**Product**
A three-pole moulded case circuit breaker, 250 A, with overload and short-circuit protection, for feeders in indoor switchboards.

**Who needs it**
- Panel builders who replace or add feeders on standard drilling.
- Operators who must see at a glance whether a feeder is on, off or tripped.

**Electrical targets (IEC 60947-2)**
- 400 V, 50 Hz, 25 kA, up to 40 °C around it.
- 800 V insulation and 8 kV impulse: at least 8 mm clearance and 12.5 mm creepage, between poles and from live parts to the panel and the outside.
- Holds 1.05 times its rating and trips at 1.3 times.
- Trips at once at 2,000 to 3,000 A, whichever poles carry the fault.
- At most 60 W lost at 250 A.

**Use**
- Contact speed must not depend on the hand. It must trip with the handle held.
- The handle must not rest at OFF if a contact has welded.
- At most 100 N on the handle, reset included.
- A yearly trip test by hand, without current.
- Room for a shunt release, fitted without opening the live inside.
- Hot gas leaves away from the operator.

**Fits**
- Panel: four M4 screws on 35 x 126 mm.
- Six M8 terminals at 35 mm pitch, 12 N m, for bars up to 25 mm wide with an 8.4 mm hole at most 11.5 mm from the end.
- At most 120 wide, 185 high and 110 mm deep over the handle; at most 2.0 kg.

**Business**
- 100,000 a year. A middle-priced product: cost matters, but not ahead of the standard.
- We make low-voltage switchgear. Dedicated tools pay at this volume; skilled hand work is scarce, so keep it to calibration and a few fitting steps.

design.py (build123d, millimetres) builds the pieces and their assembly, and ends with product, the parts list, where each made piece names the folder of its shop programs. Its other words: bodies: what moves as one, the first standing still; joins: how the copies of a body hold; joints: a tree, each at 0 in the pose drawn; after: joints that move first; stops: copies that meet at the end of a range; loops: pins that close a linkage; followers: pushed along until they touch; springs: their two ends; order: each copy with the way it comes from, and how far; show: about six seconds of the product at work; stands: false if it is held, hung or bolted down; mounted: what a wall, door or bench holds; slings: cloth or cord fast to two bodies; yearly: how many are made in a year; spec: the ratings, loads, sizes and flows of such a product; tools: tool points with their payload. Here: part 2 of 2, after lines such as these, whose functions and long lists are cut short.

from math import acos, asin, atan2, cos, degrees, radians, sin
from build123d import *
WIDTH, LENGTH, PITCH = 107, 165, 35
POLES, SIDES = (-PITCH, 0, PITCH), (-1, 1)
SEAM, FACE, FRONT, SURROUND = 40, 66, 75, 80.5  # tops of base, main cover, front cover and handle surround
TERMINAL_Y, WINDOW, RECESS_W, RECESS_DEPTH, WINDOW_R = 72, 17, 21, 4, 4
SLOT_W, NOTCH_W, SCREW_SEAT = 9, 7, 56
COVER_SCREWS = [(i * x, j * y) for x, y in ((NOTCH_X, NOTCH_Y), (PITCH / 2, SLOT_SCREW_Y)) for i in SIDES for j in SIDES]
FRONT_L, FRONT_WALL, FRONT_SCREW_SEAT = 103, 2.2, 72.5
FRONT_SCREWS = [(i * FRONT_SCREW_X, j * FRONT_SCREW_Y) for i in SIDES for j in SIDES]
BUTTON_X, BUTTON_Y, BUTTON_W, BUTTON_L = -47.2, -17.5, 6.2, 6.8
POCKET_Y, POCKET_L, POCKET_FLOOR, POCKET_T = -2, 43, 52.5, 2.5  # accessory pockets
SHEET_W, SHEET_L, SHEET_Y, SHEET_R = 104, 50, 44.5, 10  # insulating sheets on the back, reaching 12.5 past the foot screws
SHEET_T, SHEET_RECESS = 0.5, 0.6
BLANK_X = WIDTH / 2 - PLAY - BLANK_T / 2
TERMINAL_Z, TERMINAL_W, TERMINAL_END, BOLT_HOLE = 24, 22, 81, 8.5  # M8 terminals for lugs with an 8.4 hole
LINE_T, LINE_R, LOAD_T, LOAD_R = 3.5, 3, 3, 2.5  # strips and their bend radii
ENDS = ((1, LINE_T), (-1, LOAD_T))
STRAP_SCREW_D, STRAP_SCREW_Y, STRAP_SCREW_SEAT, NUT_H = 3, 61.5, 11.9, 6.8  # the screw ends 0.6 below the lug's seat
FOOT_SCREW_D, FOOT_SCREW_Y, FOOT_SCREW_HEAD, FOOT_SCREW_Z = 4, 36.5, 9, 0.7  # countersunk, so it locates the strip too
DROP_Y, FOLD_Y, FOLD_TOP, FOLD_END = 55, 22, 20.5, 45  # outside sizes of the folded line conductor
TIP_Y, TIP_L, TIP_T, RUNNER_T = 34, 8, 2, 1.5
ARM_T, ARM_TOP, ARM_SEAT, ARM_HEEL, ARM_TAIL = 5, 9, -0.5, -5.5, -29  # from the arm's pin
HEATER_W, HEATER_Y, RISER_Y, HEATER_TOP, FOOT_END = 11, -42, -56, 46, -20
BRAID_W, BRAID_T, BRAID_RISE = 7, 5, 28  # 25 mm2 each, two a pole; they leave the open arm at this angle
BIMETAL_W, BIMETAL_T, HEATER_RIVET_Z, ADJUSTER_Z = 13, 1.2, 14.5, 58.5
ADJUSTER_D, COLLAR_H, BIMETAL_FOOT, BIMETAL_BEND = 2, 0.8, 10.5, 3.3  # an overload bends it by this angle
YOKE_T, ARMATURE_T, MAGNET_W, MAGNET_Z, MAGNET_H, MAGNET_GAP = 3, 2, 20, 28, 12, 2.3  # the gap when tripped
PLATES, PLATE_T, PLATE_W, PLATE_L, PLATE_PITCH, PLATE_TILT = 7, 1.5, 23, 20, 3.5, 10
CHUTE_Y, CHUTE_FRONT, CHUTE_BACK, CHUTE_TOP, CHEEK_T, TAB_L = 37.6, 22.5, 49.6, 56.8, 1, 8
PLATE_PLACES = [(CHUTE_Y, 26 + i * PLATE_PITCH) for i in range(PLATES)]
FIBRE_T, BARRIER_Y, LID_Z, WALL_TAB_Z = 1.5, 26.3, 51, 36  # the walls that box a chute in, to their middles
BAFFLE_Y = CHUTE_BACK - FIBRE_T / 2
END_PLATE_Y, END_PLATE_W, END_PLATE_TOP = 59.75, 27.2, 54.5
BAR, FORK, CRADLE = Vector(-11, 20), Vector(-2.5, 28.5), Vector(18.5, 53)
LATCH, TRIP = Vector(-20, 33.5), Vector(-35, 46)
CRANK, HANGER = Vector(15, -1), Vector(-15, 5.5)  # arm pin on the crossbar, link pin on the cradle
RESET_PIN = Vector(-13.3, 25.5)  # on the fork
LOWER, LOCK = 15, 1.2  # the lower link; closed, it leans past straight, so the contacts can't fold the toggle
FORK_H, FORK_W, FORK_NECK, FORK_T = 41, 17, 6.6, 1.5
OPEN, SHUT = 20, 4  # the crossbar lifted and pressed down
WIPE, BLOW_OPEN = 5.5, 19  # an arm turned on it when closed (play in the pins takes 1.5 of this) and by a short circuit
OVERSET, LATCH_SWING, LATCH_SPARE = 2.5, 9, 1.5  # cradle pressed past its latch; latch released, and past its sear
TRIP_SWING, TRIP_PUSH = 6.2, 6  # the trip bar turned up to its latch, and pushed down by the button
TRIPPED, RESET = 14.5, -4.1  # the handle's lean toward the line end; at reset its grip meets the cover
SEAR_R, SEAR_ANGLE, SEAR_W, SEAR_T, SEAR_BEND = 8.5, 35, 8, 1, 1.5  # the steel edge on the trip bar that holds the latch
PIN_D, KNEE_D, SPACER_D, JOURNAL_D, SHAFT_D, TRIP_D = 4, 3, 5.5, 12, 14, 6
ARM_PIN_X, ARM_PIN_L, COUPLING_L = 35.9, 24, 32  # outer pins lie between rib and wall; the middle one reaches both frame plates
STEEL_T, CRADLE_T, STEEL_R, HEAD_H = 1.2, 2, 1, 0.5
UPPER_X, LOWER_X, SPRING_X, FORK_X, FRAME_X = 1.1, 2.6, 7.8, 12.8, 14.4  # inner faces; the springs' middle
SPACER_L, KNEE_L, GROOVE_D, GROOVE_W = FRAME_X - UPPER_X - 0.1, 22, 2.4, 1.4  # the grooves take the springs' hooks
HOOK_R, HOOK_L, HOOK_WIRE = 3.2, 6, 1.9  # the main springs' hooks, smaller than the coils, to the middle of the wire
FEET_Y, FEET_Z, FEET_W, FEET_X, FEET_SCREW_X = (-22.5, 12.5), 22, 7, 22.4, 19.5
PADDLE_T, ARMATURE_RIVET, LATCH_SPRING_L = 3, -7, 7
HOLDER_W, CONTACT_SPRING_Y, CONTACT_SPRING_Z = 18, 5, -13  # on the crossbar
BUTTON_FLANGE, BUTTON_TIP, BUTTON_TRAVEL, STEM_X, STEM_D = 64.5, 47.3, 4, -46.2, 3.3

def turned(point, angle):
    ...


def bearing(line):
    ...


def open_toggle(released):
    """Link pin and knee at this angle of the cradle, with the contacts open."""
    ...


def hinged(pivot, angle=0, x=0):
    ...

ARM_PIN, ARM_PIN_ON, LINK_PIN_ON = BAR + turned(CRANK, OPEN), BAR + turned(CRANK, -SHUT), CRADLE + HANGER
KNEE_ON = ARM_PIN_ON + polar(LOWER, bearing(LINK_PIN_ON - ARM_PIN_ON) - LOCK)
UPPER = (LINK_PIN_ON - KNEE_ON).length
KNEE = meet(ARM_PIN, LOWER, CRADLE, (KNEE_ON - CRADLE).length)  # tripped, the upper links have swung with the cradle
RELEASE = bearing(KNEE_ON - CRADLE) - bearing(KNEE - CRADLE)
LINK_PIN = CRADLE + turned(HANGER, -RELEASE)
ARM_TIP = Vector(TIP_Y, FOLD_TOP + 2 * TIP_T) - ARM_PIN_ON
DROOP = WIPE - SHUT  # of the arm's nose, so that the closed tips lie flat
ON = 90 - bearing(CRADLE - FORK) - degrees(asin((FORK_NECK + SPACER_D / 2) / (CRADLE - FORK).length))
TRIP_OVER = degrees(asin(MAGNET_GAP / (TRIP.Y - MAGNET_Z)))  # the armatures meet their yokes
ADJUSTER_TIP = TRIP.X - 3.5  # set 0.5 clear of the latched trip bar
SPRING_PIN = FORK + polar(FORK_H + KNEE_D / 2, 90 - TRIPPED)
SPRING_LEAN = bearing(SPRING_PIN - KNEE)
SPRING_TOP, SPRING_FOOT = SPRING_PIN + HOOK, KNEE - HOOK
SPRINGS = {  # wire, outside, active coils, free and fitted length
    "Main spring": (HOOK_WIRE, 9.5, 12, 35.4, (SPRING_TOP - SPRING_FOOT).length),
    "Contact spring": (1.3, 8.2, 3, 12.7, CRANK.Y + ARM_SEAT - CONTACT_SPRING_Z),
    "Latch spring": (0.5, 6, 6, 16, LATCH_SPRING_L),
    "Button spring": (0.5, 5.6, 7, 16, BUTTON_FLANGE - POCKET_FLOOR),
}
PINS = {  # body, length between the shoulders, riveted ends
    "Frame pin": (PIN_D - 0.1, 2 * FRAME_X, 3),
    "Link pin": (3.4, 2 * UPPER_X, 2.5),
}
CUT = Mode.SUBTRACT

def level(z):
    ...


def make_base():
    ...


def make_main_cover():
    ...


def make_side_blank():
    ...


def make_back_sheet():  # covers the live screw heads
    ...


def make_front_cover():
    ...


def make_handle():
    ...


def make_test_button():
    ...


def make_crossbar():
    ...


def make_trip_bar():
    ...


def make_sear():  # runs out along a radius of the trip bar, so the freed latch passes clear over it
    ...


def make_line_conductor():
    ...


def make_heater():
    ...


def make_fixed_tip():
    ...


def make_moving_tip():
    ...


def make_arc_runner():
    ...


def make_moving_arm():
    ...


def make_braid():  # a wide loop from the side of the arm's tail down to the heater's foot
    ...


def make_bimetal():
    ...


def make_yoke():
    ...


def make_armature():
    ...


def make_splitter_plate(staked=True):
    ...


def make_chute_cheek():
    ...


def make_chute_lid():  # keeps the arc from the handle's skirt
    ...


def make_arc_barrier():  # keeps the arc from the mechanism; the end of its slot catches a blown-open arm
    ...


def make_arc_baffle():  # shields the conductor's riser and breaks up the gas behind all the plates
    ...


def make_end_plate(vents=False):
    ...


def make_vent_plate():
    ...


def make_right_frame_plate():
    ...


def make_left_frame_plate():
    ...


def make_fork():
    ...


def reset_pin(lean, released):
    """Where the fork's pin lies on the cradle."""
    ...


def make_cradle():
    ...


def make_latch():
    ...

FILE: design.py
def make_upper_link():
    heel = turned(CRADLE - LINK_PIN_ON, -90 - bearing(KNEE_ON - LINK_PIN_ON)) - Vector(SPACER_D / 2, 0)  # stops on the cradle's spacer
    with BuildPart() as link:
        with BuildSketch(Plane.YZ) as side:
            Polygon((0, 3), (0, 4 - UPPER), (heel.X, heel.Y - 2), (heel.X, heel.Y + 2), align=None)
            fillet(side.vertices().group_by(Axis.X)[-1], 1.5)
            SlotCenterPoint((0, -UPPER / 2), (0, 0), 6.8)
            Circle(PINS["Link pin"][2] / 2, mode=CUT)
            with Locations((0, -UPPER)):
                Circle(KNEE_D / 2 + 0.05, mode=CUT)
        extrude(amount=STEEL_T / 2, both=True)
    return link.part


def make_lower_link():
    with BuildPart() as link:
        with BuildSketch(Plane.YZ) as side:
            SlotCenterPoint((0, LOWER / 2), (0, 0), 6.6)
            Circle(4.3)
            fillet([v for v in side.vertices() if 1 < v.Y < PIN_D], 3)
            Circle(PIN_D / 2 + 0.05, mode=CUT)
            with Locations((0, LOWER)):
                Circle(KNEE_D / 2 + 0.05, mode=CUT)
        extrude(amount=STEEL_T / 2, both=True)
    return link.part


def riveted_end(d, at, staked=True):
    """Half the section of a low head that starts at this height, or of the length that gives it."""
    if staked:
        return [(d / 2, at), (0.7 * d, at), (0.7 * d, at + HEAD_H), (0, at + HEAD_H)]
    return [(d / 2, at + 2 * HEAD_H), (0, at + 2 * HEAD_H)]


def both_ends(lower, upper):
    return [(r, -z) for r, z in reversed(lower)] + upper


def pin_profile(name, staked=True):
    d, length, tenon = PINS[name]
    half = [(d / 2, length / 2), (tenon / 2, length / 2), *riveted_end(tenon, length / 2 + STEEL_T, staked)]
    return both_ends(half, half)


def pivot_profile(staked=True):
    d, _, tenon = PINS["Frame pin"]
    return [(0, FORK_X - FRAME_X), (d / 2, FORK_X - FRAME_X), (d / 2, 0), (tenon / 2, 0), *riveted_end(tenon, STEEL_T, staked)]


def reset_profile(staked=True):
    return both_ends(riveted_end(PIN_D, FORK_X + FORK_T), riveted_end(PIN_D, FORK_X + FORK_T, staked))


def knee_profile(grooved=True):
    r, end = KNEE_D / 2, KNEE_L / 2
    a, b = SPRING_X - GROOVE_W / 2, SPRING_X + GROOVE_W / 2
    groove = [(r, a), (GROOVE_D / 2, a), (GROOVE_D / 2, b), (r, b)]
    half = [(r + 0.6, UPPER_X - 0.1), (r, UPPER_X - 0.1), *groove * grooved, (r, end), (0, end)]
    return both_ends(half, half)


def revolved(profile):
    with BuildPart() as piece:
        with BuildSketch(Plane.XZ):
            Polygon(profile, align=None)
        revolve(axis=Axis.Z)
    return piece.part


def make_frame_pin(staked=True):
    return revolved(pin_profile("Frame pin", staked))


def make_link_pin(staked=True):
    return revolved(pin_profile("Link pin", staked))


def make_fork_pivot(staked=True):
    return revolved(pivot_profile(staked))


def make_reset_pin(staked=True):
    return revolved(reset_profile(staked))


def make_knee_pin():  # a second one carries the springs on the fork
    return revolved(knee_profile())


def tube(outside, bore, length):
    with BuildPart() as piece:
        with BuildSketch():
            Circle(outside / 2)
            Circle(bore / 2, mode=CUT)
        extrude(amount=length)
    return piece.part


def make_spacer():
    return tube(SPACER_D, PIN_D, SPACER_L)


def make_spring(name):
    wire, outside, _, _, fitted = SPRINGS[name]
    return tube(outside, outside - 2 * wire, fitted)


def make_main_spring():
    wire, outside, _, _, fitted = SPRINGS["Main spring"]
    with BuildPart() as spring:
        with Locations((0, 0, HOOK_L)):
            add(tube(outside, outside - 2 * wire, fitted - 2 * HOOK_L))
        chamfer(spring.edges().filter_by(GeomType.CIRCLE).group_by(SortBy.RADIUS)[-1], (outside - wire) / 2 - HOOK_R)  # end coils, drawn in
        with Locations(Plane.XZ), Locations((0, HOOK_R), (0, fitted - HOOK_R)):
            Torus(HOOK_R, wire / 2)
        Cylinder(outside, fitted, align=(Align.CENTER, Align.CENTER, Align.MIN), mode=Mode.INTERSECT)
    return spring.part


def make_screw(d, length, head_d, head_h):
    """A pan head screw with a cross recess."""
    with BuildPart() as screw:
        Cylinder(head_d / 2, head_h, align=(Align.CENTER, Align.CENTER, Align.MIN))
        fillet(screw.edges().sort_by(Axis.Z)[-1], head_h * 0.45)
        with Locations((0, 0, head_h)), PolarLocations(0, 2, angular_range=180):
            Box(d * 1.05, d / 4, head_h * 1.1, mode=CUT)
        Cylinder(d / 2, length, align=(Align.CENTER, Align.CENTER, Align.MAX))
    return screw.part


def make_socket_screw(d, length, key, head_d=0, head_h=0):
    with BuildPart() as screw:
        Cylinder(d / 2, length, align=(Align.CENTER, Align.CENTER, Align.MAX))
        if head_h:
            Cylinder(head_d / 2, head_h, align=(Align.CENTER, Align.CENTER, Align.MIN))
        with BuildSketch(level(head_h)):
            RegularPolygon(key / 2, 6, major_radius=False)
        extrude(amount=-0.55 * d, mode=CUT)
    return screw.part


def make_countersunk_screw(d, length, key, head_d):
    with BuildPart() as screw:
        Cone(d / 2, head_d / 2, (head_d - d) / 2, align=(Align.CENTER, Align.CENTER, Align.MAX))
        Cylinder(d / 2, length, align=(Align.CENTER, Align.CENTER, Align.MAX))
        with BuildSketch():
            RegularPolygon(key / 2, 6, major_radius=False)
        extrude(amount=-0.4 * d, mode=CUT)
    return screw.part


def make_dowel(length):
    with BuildPart() as dowel:
        Cylinder(PIN_D / 2, length, align=(Align.CENTER, Align.CENTER, Align.MIN))
        chamfer(dowel.edges().filter_by(GeomType.CIRCLE), 0.4)
    return dowel.part


def make_nut(d, flats, height):
    with BuildPart() as nut:
        with BuildSketch():
            RegularPolygon(flats / 2, 6, major_radius=False)
            Circle(d / 2, mode=CUT)
        extrude(amount=height)
    return nut.part


def make_rivet(d, grip):
    r, h = 0.87 * d, 0.6 * d
    return revolved([(0, h), (r / 2, 0.8 * h), (r, 0), (d / 2, 0), (d / 2, -grip), (r, -grip), (r / 2, -grip - 0.8 * h), (0, -grip - h)])


UP = Pos(0, 0, LENGTH / 2) * Rot(90, 0, 0)  # stands the breaker on its load end, facing -y
ACROSS, ALONG = Rot(0, 90, 0), Rot(-90, 0, 0)  # lay a piece's axis along x, along y
TERMINALS = [(x, end * TERMINAL_Y, strap) for end, strap in ENDS for x in POLES]

if __name__ == "__main__":
    conductor, heater, arm, braid, runner = make_line_conductor(), make_heater(), make_moving_arm(), make_braid(), make_arc_runner()
    fixed_tip, moving_tip, bimetal, yoke, armature = make_fixed_tip(), make_moving_tip(), make_bimetal(), make_yoke(), make_armature()
    plate, cheek, vent, end_plate, blank = make_splitter_plate(), make_chute_cheek(), make_vent_plate(), make_end_plate(), make_side_blank()
    upper, lower, pin, pivot, spacer = make_upper_link(), make_lower_link(), make_frame_pin(), make_fork_pivot(), make_spacer()
    main_spring, contact_spring = make_main_spring(), make_spring("Contact spring")
    cover_screw, front_screw, frame_screw = (make_screw(2.9, length, 5.5, 2.4) for length in (25, 13, 9.5))
    strap_screw, bolt, nut = make_screw(STRAP_SCREW_D, 12, 5.6, 2.4), make_socket_screw(8, 20, 6, 13, 8), make_nut(8, 13, NUT_H)
    washer, spring_washer = tube(16, 8.4, 1.6), tube(16, 8.4, 1.4)
    foot_screw = make_countersunk_screw(FOOT_SCREW_D, 8, 2.5, FOOT_SCREW_HEAD)
    adjuster, lock_nut = make_socket_screw(ADJUSTER_D, 6, 0.9), make_nut(ADJUSTER_D, 4, 1)
    heater_rivet, armature_rivet = make_rivet(3, BIMETAL_T + LOAD_T + YOKE_T), make_rivet(2.5, ARMATURE_T + PADDLE_T)
    strap_washer, sheet, knee_pin, dowel = tube(7, 3.2, 0.5), make_back_sheet(), make_knee_pin(), make_dowel(ARM_PIN_L)
    lid, barrier, baffle = make_chute_lid(), make_arc_barrier(), make_arc_baffle()
    sear_rivet = make_rivet(2.5, SEAR_T + ARMATURE_T + PADDLE_T)
    strap_places = [UP * hinged(Vector(end * STRAP_SCREW_Y, STRAP_SCREW_SEAT - 0.5), 180, x) for end, _ in ENDS for x in POLES]
    fork_place, bar_place, trip_place = UP * hinged(FORK, -TRIPPED), UP * hinged(BAR, OPEN), UP * hinged(TRIP)
    assembly = Compound(children=[
        UP * make_base(),  # Base-1
        UP * make_main_cover(),  # Main cover-1
        UP * make_front_cover(),  # Front cover-1
        *[UP * Pos(i * BLANK_X, 0, 0) * blank for i in SIDES],  # Side blank
        fork_place * make_handle(),  # Handle-1
        UP * Pos(STEM_X, BUTTON_Y, 0) * make_test_button(),  # Test button-1
        UP * Pos(STEM_X, BUTTON_Y, POCKET_FLOOR) * make_spring("Button spring"),  # Button spring-1
        *[UP * Pos(x, y, SCREW_SEAT) * cover_screw for x, y in COVER_SCREWS],  # Cover screw
        *[UP * Pos(x, y, FRONT_SCREW_SEAT) * front_screw for x, y in FRONT_SCREWS],  # Front screw
        *[UP * Pos(x, 0, 0) * conductor for x in POLES],  # Line conductor
        *[UP * Pos(x, TIP_Y, FOLD_TOP) * fixed_tip for x in POLES],  # Fixed tip
        *[UP * Pos(x, TIP_Y + TIP_L / 2 + 0.3, FOLD_TOP) * runner for x in POLES],  # Arc runner
        *[UP * hinged(ARM_PIN, OPEN, x) * arm for x in POLES],  # Moving arm
        *[UP * hinged(ARM_PIN, OPEN - DROOP, x) * Pos(0, ARM_TIP.X, ARM_TIP.Y - TIP_T) * moving_tip for x in POLES],  # Moving tip
        *[UP * Pos(x + i * (ARM_T + BRAID_W) / 2, 0, 0) * braid for x in POLES for i in SIDES],  # Braid
        *[UP * Pos(x, 0, 0) * heater for x in POLES],  # Heater
        *[UP * Pos(x, HEATER_Y, 0) * bimetal for x in POLES],  # Bimetal
        *[UP * Pos(x, 0, 0) * yoke for x in POLES],  # Yoke
        *[UP * Pos(x, HEATER_Y + BIMETAL_T, HEATER_RIVET_Z) * ALONG * heater_rivet for x in POLES],  # Heater rivet
        *[UP * Pos(x, ADJUSTER_TIP - 6, ADJUSTER_Z) * Rot(90, 0, 0) * adjuster for x in POLES],  # Calibration screw
        *[UP * Pos(x, HEATER_Y, ADJUSTER_Z) * Rot(90, 0, 0) * lock_nut for x in POLES],  # Lock nut
        *[place * strap_screw for place in strap_places],  # Strap screw
        *[place * Pos(0, 0, -0.5) * strap_washer for place in strap_places],  # Strap washer
        *[UP * hinged(Vector(end * FOOT_SCREW_Y, FOOT_SCREW_Z), 180, x) * foot_screw for end, _ in ENDS for x in POLES],  # Foot screw
        *[UP * Rot(0, 0, angle) * Pos(0, SHEET_Y, SHEET_RECESS) * sheet for angle in (0, 180)],  # Back sheet
        *[UP * Pos(x, y, TERMINAL_Z - strap - NUT_H) * nut for x, y, strap in TERMINALS],  # Terminal nut
        *[UP * Pos(x, y, TERMINAL_Z) * washer for x, y, _ in TERMINALS],  # Terminal washer
        *[UP * Pos(x, y, TERMINAL_Z + 1.6) * spring_washer for x, y, _ in TERMINALS],  # Spring washer
        *[UP * Pos(x, y, TERMINAL_Z + 3) * bolt for x, y, _ in TERMINALS],  # Terminal bolt
        *[UP * Pos(x, y, z) * Rot(PLATE_TILT, 0, 0) * plate for x in POLES for y, z in PLATE_PLACES],  # Splitter plate
        *[UP * Pos(x + i * (PLATE_W + CHEEK_T) / 2, 0, 0) * cheek for x in POLES for i in SIDES],  # Chute cheek
        *[UP * Pos(x, 0, LID_Z) * lid for x in POLES],  # Chute lid
        *[UP * Pos(x, BARRIER_Y, 0) * barrier for x in POLES],  # Arc barrier
        *[UP * Pos(x, BAFFLE_Y, 0) * baffle for x in POLES],  # Arc baffle
        *[UP * Pos(x, END_PLATE_Y, 0) * vent for x in POLES],  # Vent plate
        *[UP * Pos(x, -END_PLATE_Y, 0) * end_plate for x in POLES],  # End plate
        bar_place * make_crossbar(),  # Crossbar-1
        *[UP * hinged(ARM_PIN, x=i * ARM_PIN_X - ARM_PIN_L / 2) * ACROSS * dowel for i in SIDES],  # Arm pin
        UP * hinged(ARM_PIN, x=-COUPLING_L / 2) * ACROSS * make_dowel(COUPLING_L),  # Coupling pin-1
        *[bar_place * Pos(x, CONTACT_SPRING_Y, CONTACT_SPRING_Z) * contact_spring for x in POLES],  # Contact spring
        UP * make_left_frame_plate(),  # Left frame plate-1
        UP * make_right_frame_plate(),  # Right frame plate-1
        *[UP * Pos(i * FEET_SCREW_X, y, FEET_Z + STEEL_T) * frame_screw for i in SIDES for y in FEET_Y],  # Frame screw
        *[UP * hinged(p) * ACROSS * pin for p in (CRADLE, LATCH)],  # Frame pin
        *[UP * hinged(p, x=i * UPPER_X) * Rot(0, i * 90, 0) * spacer for p in (CRADLE, LATCH) for i in SIDES],  # Spacer
        *[UP * hinged(FORK, x=i * FRAME_X) * Rot(0, i * 90, 0) * pivot for i in SIDES],  # Fork pivot
        fork_place * make_fork(),  # Fork-1
        fork_place * hinged(RESET_PIN) * ACROSS * make_reset_pin(),  # Reset pin-1
        UP * hinged(CRADLE, -RELEASE) * make_cradle(),  # Cradle-1
        UP * hinged(LATCH, LATCH_SWING) * make_latch(),  # Latch-1
        UP * hinged(LINK_PIN) * ACROSS * make_link_pin(),  # Link pin-1
        *[UP * hinged(p) * ACROSS * knee_pin for p in (KNEE, SPRING_PIN)],  # Knee pin
        *[UP * hinged(LINK_PIN, bearing(KNEE - LINK_PIN) + 90, i * (UPPER_X + STEEL_T / 2)) * upper for i in SIDES],  # Upper link
        *[UP * hinged(ARM_PIN, bearing(KNEE - ARM_PIN) - 90, i * (LOWER_X + STEEL_T / 2)) * lower for i in SIDES],  # Lower link
        *[UP * hinged(SPRING_FOOT, SPRING_LEAN - 90, i * SPRING_X) * Rot(0, 0, 90) * main_spring for i in SIDES],  # Main spring
        trip_place * make_trip_bar(),  # Trip bar-1
        *[trip_place * Pos(x, PADDLE_T / 2, 0) * armature for x in POLES],  # Armature
        *[trip_place * Pos(x, PADDLE_T / 2 + ARMATURE_T, ARMATURE_RIVET) * ALONG * armature_rivet for x in POLES[::2]],  # Armature rivet
        trip_place * make_sear(),  # Sear-1
        trip_place * Pos(0, PADDLE_T / 2 + ARMATURE_T + SEAR_T, ARMATURE_RIVET) * ALONG * sear_rivet,  # Sear rivet-1
        UP * Pos(0, TRIP.X + PADDLE_T / 2, ADJUSTER_Z) * ALONG * make_spring("Latch spring"),  # Latch spring-1
    ])


def at(y, z, x=0):
    """A place in the breaker as it stands."""
    return [x, -z, y + LENGTH / 2]


def copies(name, count, first=1):
    return [f"{name}-{n}" for n in range(first, first + count)]


def made(material, finish, *names, **more):
    return {name: {"folder": name.lower().replace(" ", "_"), "material": material, "finish": finish, **more} for name in names}


def hinge(name, on, pivot, **more):
    return {"name": name, "type": "hinge", "on": on, "moves": name, "at": at(pivot.X, pivot.Y), "axis": [1, 0, 0], **more}


def fold(released, top, knee):
    """How far the upper links have turned on the cradle since it tripped."""
    return bearing(top - knee) - bearing(LINK_PIN - KNEE) + released - RELEASE


def resetting(released):
    """Handle, cradle and toggle while the fork's pin presses the cradle down and the contacts stay open."""
    first, last = reset_pin(TRIPPED, RELEASE), reset_pin(RESET, -OVERSET)
    ramp = bearing(last - first)
    offset = turned(first - turned(FORK - CRADLE, released), -ramp).Y
    pin = ramp - released + degrees(asin(offset / RESET_PIN.length))
    return {"handle": pin - bearing(RESET_PIN) + TRIPPED, "cradle": RELEASE - released,
            "toggle": fold(released, *open_toggle(released))}


def trip(**cause):
    """The cause turns the trip bar, the latch lets go, the cradle lifts the toggle and the handle goes to the middle."""
    return [{"move": {**CLOSED, **cause, **PUSHED}, "seconds": 0.9}, {"move": {**CLOSED, "latch": 0}, "seconds": 0.1},
            {"move": {"cradle": 0, "toggle": 0}, "seconds": 0.2},
            {"move": dict.fromkeys(["handle", "trip bar", *cause], 0), "seconds": 0.4}]


def put(*names, way=(0, -1, 0), travel=70, **more):
    return {"put": list(names), "from": list(way), "travel": travel, **more}


POLE_NUMBERS = (1, 2, 3)
FORWARD, BACK, LEFT, RIGHT, TOP, BOTTOM = (0, -1, 0), (0, 1, 0), (-1, 0, 0), (1, 0, 0), (0, 0, 1), (0, 0, -1)
OVER_FORK, OVER_ARM = ((0, -cos(radians(a)), sin(radians(a))) for a in (TRIPPED, -OPEN))
SEAT, TAIL = (BAR + turned(Vector(CONTACT_SPRING_Y, z), OPEN) for z in (CONTACT_SPRING_Z, CRANK.Y + ARM_SEAT))  # a contact spring's ends
HANDLE_ON = TRIPPED - ON
PRESSED = resetting(-OVERSET)
CRADLE_DOWN = {"cradle": PRESSED["cradle"], "toggle": PRESSED["toggle"]}
OFF = {"cradle": RELEASE, "toggle": resetting(0)["toggle"]}
CLOSED, PUSHED = {"cradle": RELEASE, "toggle": 0}, {"trip bar": -TRIP_PUSH}
SWITCH_ON = [
    *[{"move": resetting(released), "seconds": 0.2, "steady": True} for released in (15, 10, 5, -OVERSET)],  # reset
    {"move": {**PRESSED, "latch": -LATCH_SWING}, "seconds": 0.1}, {"move": {**PRESSED, "trip bar": TRIP_SWING}, "seconds": 0.1},
    {"move": resetting(0), "seconds": 0.2},  # off
    {"move": {**OFF, "handle": -2}, "seconds": 0.7}, {"move": {**CLOSED, "handle": HANDLE_ON}, "seconds": 0.2},  # over centre, on
]
GREY, RED, BLACK, ZINC = "#7b8187 plastic", "#d8242f plastic", "#26262a plastic", "zinc steel"
FASTENERS = {
    "Cover screw": "TAPPING 2.9x25", "Front screw": "TAPPING 2.9x13", "Frame screw": "TAPPING 2.9x9.5", "Strap screw": "ISO7045 M3x12",
    "Terminal bolt": "ISO4762 M8x20", "Terminal nut": "ISO4032 M8", "Terminal washer": "ISO7089 M8", "Foot screw": "ISO10642 M4x8",
    "Calibration screw": "ISO4026 M2x6", "Lock nut": "ISO4035 M2", "Strap washer": "DIN137 M3",
    "Heater rivet": "RIVET 3x7.2",  # rivets go by diameter and grip
}

product = {
    "name": "Three-pole 250 A moulded case circuit breaker",
    "yearly": 100000,
    "pieces": {
        **made("BMC", BLACK, "Base"),
        **made("BMC", GREY, "Main cover"),
        **made("BMC", "#d9d4c5 plastic", "Trip bar"),
        **made("bakelite", "#3a2a22 plastic", "Crossbar"),
        **made("PC V0", GREY, "Front cover", "Side blank"),
        **made("PA6-GF30 V0", RED, "Handle", "Test button"),
        **made("vulcanised fibre", "#9a3b2c plastic", "Chute cheek", "Chute lid", "Arc barrier", "Arc baffle", "Vent plate", "End plate"),
        **made("polyester film", "#e6e4dc plastic", "Back sheet"),
        **made("copper ETP", "silver", "Line conductor", "Heater"),
        **made("copper ETP", "copper", "Moving arm"),
        **made("silver contact AgNi", "silver", "Fixed tip"),
        **made("tungsten-copper contact", "silver", "Moving tip"),
        **made("bimetal strip steel", "steel", "Bimetal"),
        **made("steel DC01", "nickel", "Arc runner"),
        **made("steel DC01", "nickel", "Splitter plate", set=True),
        **made("steel DC01", ZINC, "Yoke", "Armature"),
        **made("structural steel S355", ZINC, "Left frame plate", "Right frame plate", "Fork", "Upper link", "Lower link"),
        **made("mild steel S235", ZINC, "Spacer"),
        **made("case-hardening steel 16MnCr5", "blackened steel", "Cradle", "Latch", "Sear"),
        **made("case-hardening steel 16MnCr5", "blackened steel", "Frame pin", set=True),
        **made("bolt steel 23MnB4", ZINC, "Link pin", "Fork pivot", "Reset pin", set=True),
        **made("bolt steel 23MnB4", "blackened steel", "Knee pin"),
        **made("spring steel", "blackened steel", *SPRINGS),
        **{name: {"bought": part, "finish": ZINC} for name, part in FASTENERS.items()},
        **{name: {"bought": part, "material": "aluminium", "finish": "aluminium"}  # soft, to spare the moulding
           for name, part in (("Armature rivet", "RIVET 2.5x5"), ("Sear rivet", "RIVET 2.5x6"))},
        # NF E 25-511 Z, pressed flat by its bolt
        "Spring washer": {"bought": "conical spring washer M8 16 x 1.4", "material": "spring steel", "finish": ZINC, "grams": 1.6},
        "Arm pin": {"bought": "ISO2338 4x24"},
        "Coupling pin": {"bought": "hardened dowel pin ISO 8734 4 x 32", "material": "bearing steel 100Cr6", "finish": "steel",
                         "grams": 3.1},
        "Braid": {"bought": "flexible copper braid 25 mm2, ends compacted", "material": "copper", "finish": "copper", "grams": 6},
    },
    "bodies": {
        "case": [],
        "handle": ["Handle-1", "Fork-1", "Reset pin-1", "Knee pin-2"],  # the main cover keeps the handle on the fork
        # knee pin, arm pins and spacers are captive but free to turn; each counts with the body that carries it
        "cradle": ["Cradle-1"],
        "toggle": [*copies("Upper link", 2), "Link pin-1", "Knee pin-1"],
        "lower links": copies("Lower link", 2),
        "crossbar": ["Crossbar-1", *copies("Arm pin", 2), "Coupling pin-1"],
        **{f"arm {n}": [f"Moving arm-{n}", f"Moving tip-{n}"] for n in POLE_NUMBERS},
        "latch": ["Latch-1"],
        "trip bar": ["Trip bar-1", *copies("Armature", 3), *copies("Armature rivet", 2), "Sear-1", "Sear rivet-1"],
        **{f"bimetal {n}": [f"Bimetal-{n}", f"Calibration screw-{n}", f"Lock nut-{n}"] for n in POLE_NUMBERS},
        "button": ["Test button-1"],
    },
    "joins": [
        # resistance brazed with silver filler, joint by joint, neither soft soldered nor put through a furnace
        *[[f"{a}-{n}", f"{b}-{n}", "solder"] for n in POLE_NUMBERS
          for a, b in (("Fixed tip", "Line conductor"), ("Arc runner", "Line conductor"), ("Moving tip", "Moving arm"))],
        *[[braid, f"{end}-{n}", "solder"] for n in POLE_NUMBERS
          for braid in copies("Braid", 2, 2 * n - 1) for end in ("Moving arm", "Heater")],
        # riveted
        *[[plate, cheek, "stake"] for n in range(3)
          for plate in copies("Splitter plate", PLATES, PLATES * n + 1) for cheek in copies("Chute cheek", 2, 2 * n + 1)],
        *[[pin, f"{side} frame plate-1", "stake"] for pin in copies("Frame pin", 2) for side in ("Left", "Right")],
        ["Fork pivot-1", "Left frame plate-1", "stake"], ["Fork pivot-2", "Right frame plate-1", "stake"],
        *[["Link pin-1", link, "stake"] for link in copies("Upper link", 2)], ["Reset pin-1", "Fork-1", "stake"],
        *[[sheet, "Base-1", "glue"] for sheet in copies("Back sheet", 2)],
        ["Test button-1", "Main cover-1", "snap"],
    ],
    "joints": [
        # the fork's pin presses the cradle down as the handle goes to reset, and the toggle closes with the cradle risen to its latch;
        # the ranges of both are given with the cradle already pressed down
        hinge("handle", "case", FORK, range=[HANDLE_ON, PRESSED["handle"]], after=CRADLE_DOWN),
        hinge("cradle", "case", CRADLE, range=[0, PRESSED["cradle"]]),
        hinge("toggle", "cradle", LINK_PIN, range=[PRESSED["toggle"], 0], after={"cradle": PRESSED["cradle"]}),
        hinge("crossbar", "case", BAR),
        hinge("lower links", "crossbar", ARM_PIN),
        *[hinge(f"arm {n}", "crossbar", ARM_PIN, range=[0, BLOW_OPEN], after=CLOSED) for n in POLE_NUMBERS],
        hinge("latch", "case", LATCH, range=[-LATCH_SWING - LATCH_SPARE, 0], after=CRADLE_DOWN),
        hinge("trip bar", "case", TRIP, range=[-TRIP_OVER, TRIP_SWING], after={**OFF, "latch": -LATCH_SWING}),
        *[hinge(f"bimetal {n}", "case", Vector(HEATER_Y, BIMETAL_FOOT), range=[-BIMETAL_BEND, 0], flexes=f"Bimetal-{n}", holds_by="load",
                after=PUSHED) for n in POLE_NUMBERS],
        {"name": "button", "type": "slide", "on": "case", "moves": "button", "at": at(BUTTON_Y, FACE, STEM_X), "axis": BACK,
         "range": [0, BUTTON_TRAVEL], "after": PUSHED},
    ],
    "loops": [{"between": ["lower links", "toggle"], "at": at(KNEE.X, KNEE.Y), "axis": RIGHT}],
    "followers": [{"joint": f"arm {n}", "between": [f"Moving tip-{n}", f"Fixed tip-{n}"], "toward": -1} for n in POLE_NUMBERS],
    "stops": [
        {"joint": "handle", "at": HANDLE_ON, "between": ["Fork-1", "Spacer-1"]},
        {"joint": "handle", "at": PRESSED["handle"], "between": ["Handle-1", "Main cover-1"]},
        {"joint": "cradle", "at": 0, "between": ["Coupling pin-1", "Right frame plate-1"]},
        {"joint": "toggle", "at": 0, "between": ["Upper link-1", "Spacer-1"]},
        {"joint": "toggle", "at": PRESSED["toggle"], "between": ["Coupling pin-1", "Right frame plate-1"]},
        *[{"joint": f"arm {n}", "at": end, "between": [f"Moving arm-{n}", "Crossbar-1"]} for n in POLE_NUMBERS for end in (0, BLOW_OPEN)],
        {"joint": "latch", "at": -LATCH_SWING - LATCH_SPARE, "between": ["Latch-1", "Cradle-1"]},
        {"joint": "trip bar", "at": TRIP_SWING, "between": ["Sear-1", "Latch-1"]},
        {"joint": "trip bar", "at": -TRIP_OVER, "between": ["Armature-2", "Yoke-2"]},
        {"joint": "button", "at": 0, "between": ["Test button-1", "Front cover-1"]},
        {"joint": "button", "at": BUTTON_TRAVEL, "between": ["Test button-1", "Main cover-1"]},
    ],
    "springs": [
        *[{"copy": f"Main spring-{n}", "from": ["toggle", at(SPRING_FOOT.X, SPRING_FOOT.Y, i * SPRING_X)],
           "to": ["handle", at(SPRING_TOP.X, SPRING_TOP.Y, i * SPRING_X)]} for n, i in enumerate(SIDES, 1)],
        *[{"copy": f"Contact spring-{n}", "from": ["crossbar", at(SEAT.X, SEAT.Y, x)], "to": [f"arm {n}", at(TAIL.X, TAIL.Y, x)]}
          for n, x in enumerate(POLES, 1)],
        {"copy": "Latch spring-1", "from": ["trip bar", at(TRIP.X + PADDLE_T / 2, ADJUSTER_Z)],
         "to": ["latch", at(TRIP.X + PADDLE_T / 2 + LATCH_SPRING_L, ADJUSTER_Z)]},
        {"copy": "Button spring-1", "from": ["case", at(BUTTON_Y, POCKET_FLOOR, STEM_X)],
         "to": ["button", at(BUTTON_Y, BUTTON_FLANGE, STEM_X)]},
    ],
    "slings": [[braid, "case", f"arm {n}"] for n in POLE_NUMBERS for braid in copies("Braid", 2, 2 * n - 1)],
    "order": [
        put("Base-1"),
        put(*copies("Terminal nut", 6)),
        *[step for n in POLE_NUMBERS for step in (
            {"group": f"line {n}", "steps": [put(f"Line conductor-{n}"), put(f"Fixed tip-{n}"), put(f"Arc runner-{n}")]},
            put(f"@line {n}"))],
        {"group": "works", "steps": [
            put("Crossbar-1"),
            put(*copies("Contact spring", 3), way=OVER_ARM),
            *[step for n in POLE_NUMBERS for step in (
                {"group": f"pole {n}", "steps": [
                    put(f"Heater-{n}"), put(f"Braid-{2 * n - 1}", way=LEFT), put(f"Moving arm-{n}", way=RIGHT),
                    put(f"Braid-{2 * n}", way=RIGHT), put(f"Moving tip-{n}", way=TOP),  # all brazing before the bimetal comes near
                    {"put": [f"Yoke-{n}"], "path": [[0, 0, -4], [0, 70, 0]]}, put(f"Bimetal-{n}"), put(f"Heater rivet-{n}", way=BOTTOM),
                    put(f"Calibration screw-{n}", way=BOTTOM), put(f"Lock nut-{n}", way=BOTTOM)]},
                put(f"@pole {n}", way=OVER_ARM))],
            {"group": "mechanism", "steps": [
                put("Cradle-1"), put("Link pin-1", way=LEFT), put("Knee pin-1", way=LEFT),
                put("Upper link-1", way=LEFT), put("Upper link-2", way=RIGHT),
                put("Lower link-1", way=LEFT), put("Lower link-2", way=RIGHT),
                put("Latch-1", way=LEFT), put(*copies("Frame pin", 2), way=LEFT),
                put("Spacer-1", "Spacer-3", way=LEFT), put("Spacer-2", "Spacer-4", way=RIGHT),
                put(*copies("Main spring", 2), way=OVER_FORK), put("Fork-1", way=OVER_FORK), put("Knee pin-2", way=OVER_FORK),
                put("Reset pin-1", way=LEFT),
                {"group": "trip", "steps": [
                    put("Trip bar-1"), put(*copies("Armature", 3), way=TOP), put("Sear-1", way=TOP),
                    put(*copies("Armature rivet", 2), "Sear rivet-1", way=TOP)]},
                put("@trip", way=(0, 1, -1)),
                *[step for n, side, i in ((1, "Left", -1), (2, "Right", 1)) for step in (
                    {"group": side, "steps": [put(f"{side} frame plate-1"), put(f"Fork pivot-{n}", way=(-i, 0, 0))]},
                    {"put": [f"@{side}"], "path": [[i * 3, 0, 0], [0, 70, 0]]})],
                put("Latch spring-1")]},
            put("@mechanism"),
            put("Coupling pin-1", way=LEFT), put("Arm pin-1", way=LEFT), put("Arm pin-2", way=RIGHT)]},
        put("@works"),
        put(*copies("Frame screw", 4)),
        put(*copies("Foot screw", 6), *copies("Strap washer", 6), way=BACK), put(*copies("Strap screw", 6), way=BACK),
        put(*copies("Back sheet", 2), way=BACK),
        *[step for n in range(3) for step in (
            {"group": f"chute {n + 1}", "steps": [
                put(f"Chute cheek-{2 * n + 1}"), put(*copies("Splitter plate", PLATES, PLATES * n + 1), way=RIGHT),
                put(f"Arc barrier-{n + 1}", f"Arc baffle-{n + 1}", way=RIGHT), put(f"Chute lid-{n + 1}", way=RIGHT),
                put(f"Chute cheek-{2 * n + 2}", way=RIGHT)]},
            put(f"@chute {n + 1}"))],
        put(*copies("Vent plate", 3), *copies("End plate", 3)),
        put("Handle-1", way=OVER_FORK),
        put("Main cover-1"), put(*copies("Cover screw", 8)),  # after the calibration screws have been set and locked
        put(*copies("Side blank", 2), "Button spring-1"), put("Test button-1"),
        put("Front cover-1"), put(*copies("Front screw", 4)),
        put(*copies("Terminal washer", 6)), put(*copies("Spring washer", 6)), put(*copies("Terminal bolt", 6)),
    ],
    "show": [
        *SWITCH_ON, *trip(button=BUTTON_TRAVEL),  # by the test button
        *SWITCH_ON, *trip(**{f"bimetal {n}": -BIMETAL_BEND for n in POLE_NUMBERS}),  # by an overload
    ],
    "stands": False, "mounted": ["Base-1"],
    "spec": {
        "size": [WIDTH, 94.5, LENGTH], "grams": 1755,
        "volts": 400, "amps": 250, "hz": 50, "ka": 25, "bil_kv": 8, "watts_lost": 50,
        "hot": dict.fromkeys(copies("Heater", 3), 110),
        "mates": [["Base-1", "holes 35x126"],
                  *[[bolt, "stud M8", at(y, TERMINAL_Z, x), FORWARD] for bolt, (x, y, _) in zip(copies("Terminal bolt", 6), TERMINALS)]],
        "swap": {"pull": FORWARD, "grip": "Main cover-1", "release": "screws", "live": False, "tools": True},
        "loads": [{"joint": "handle", "newtons": 120}],
    },
}
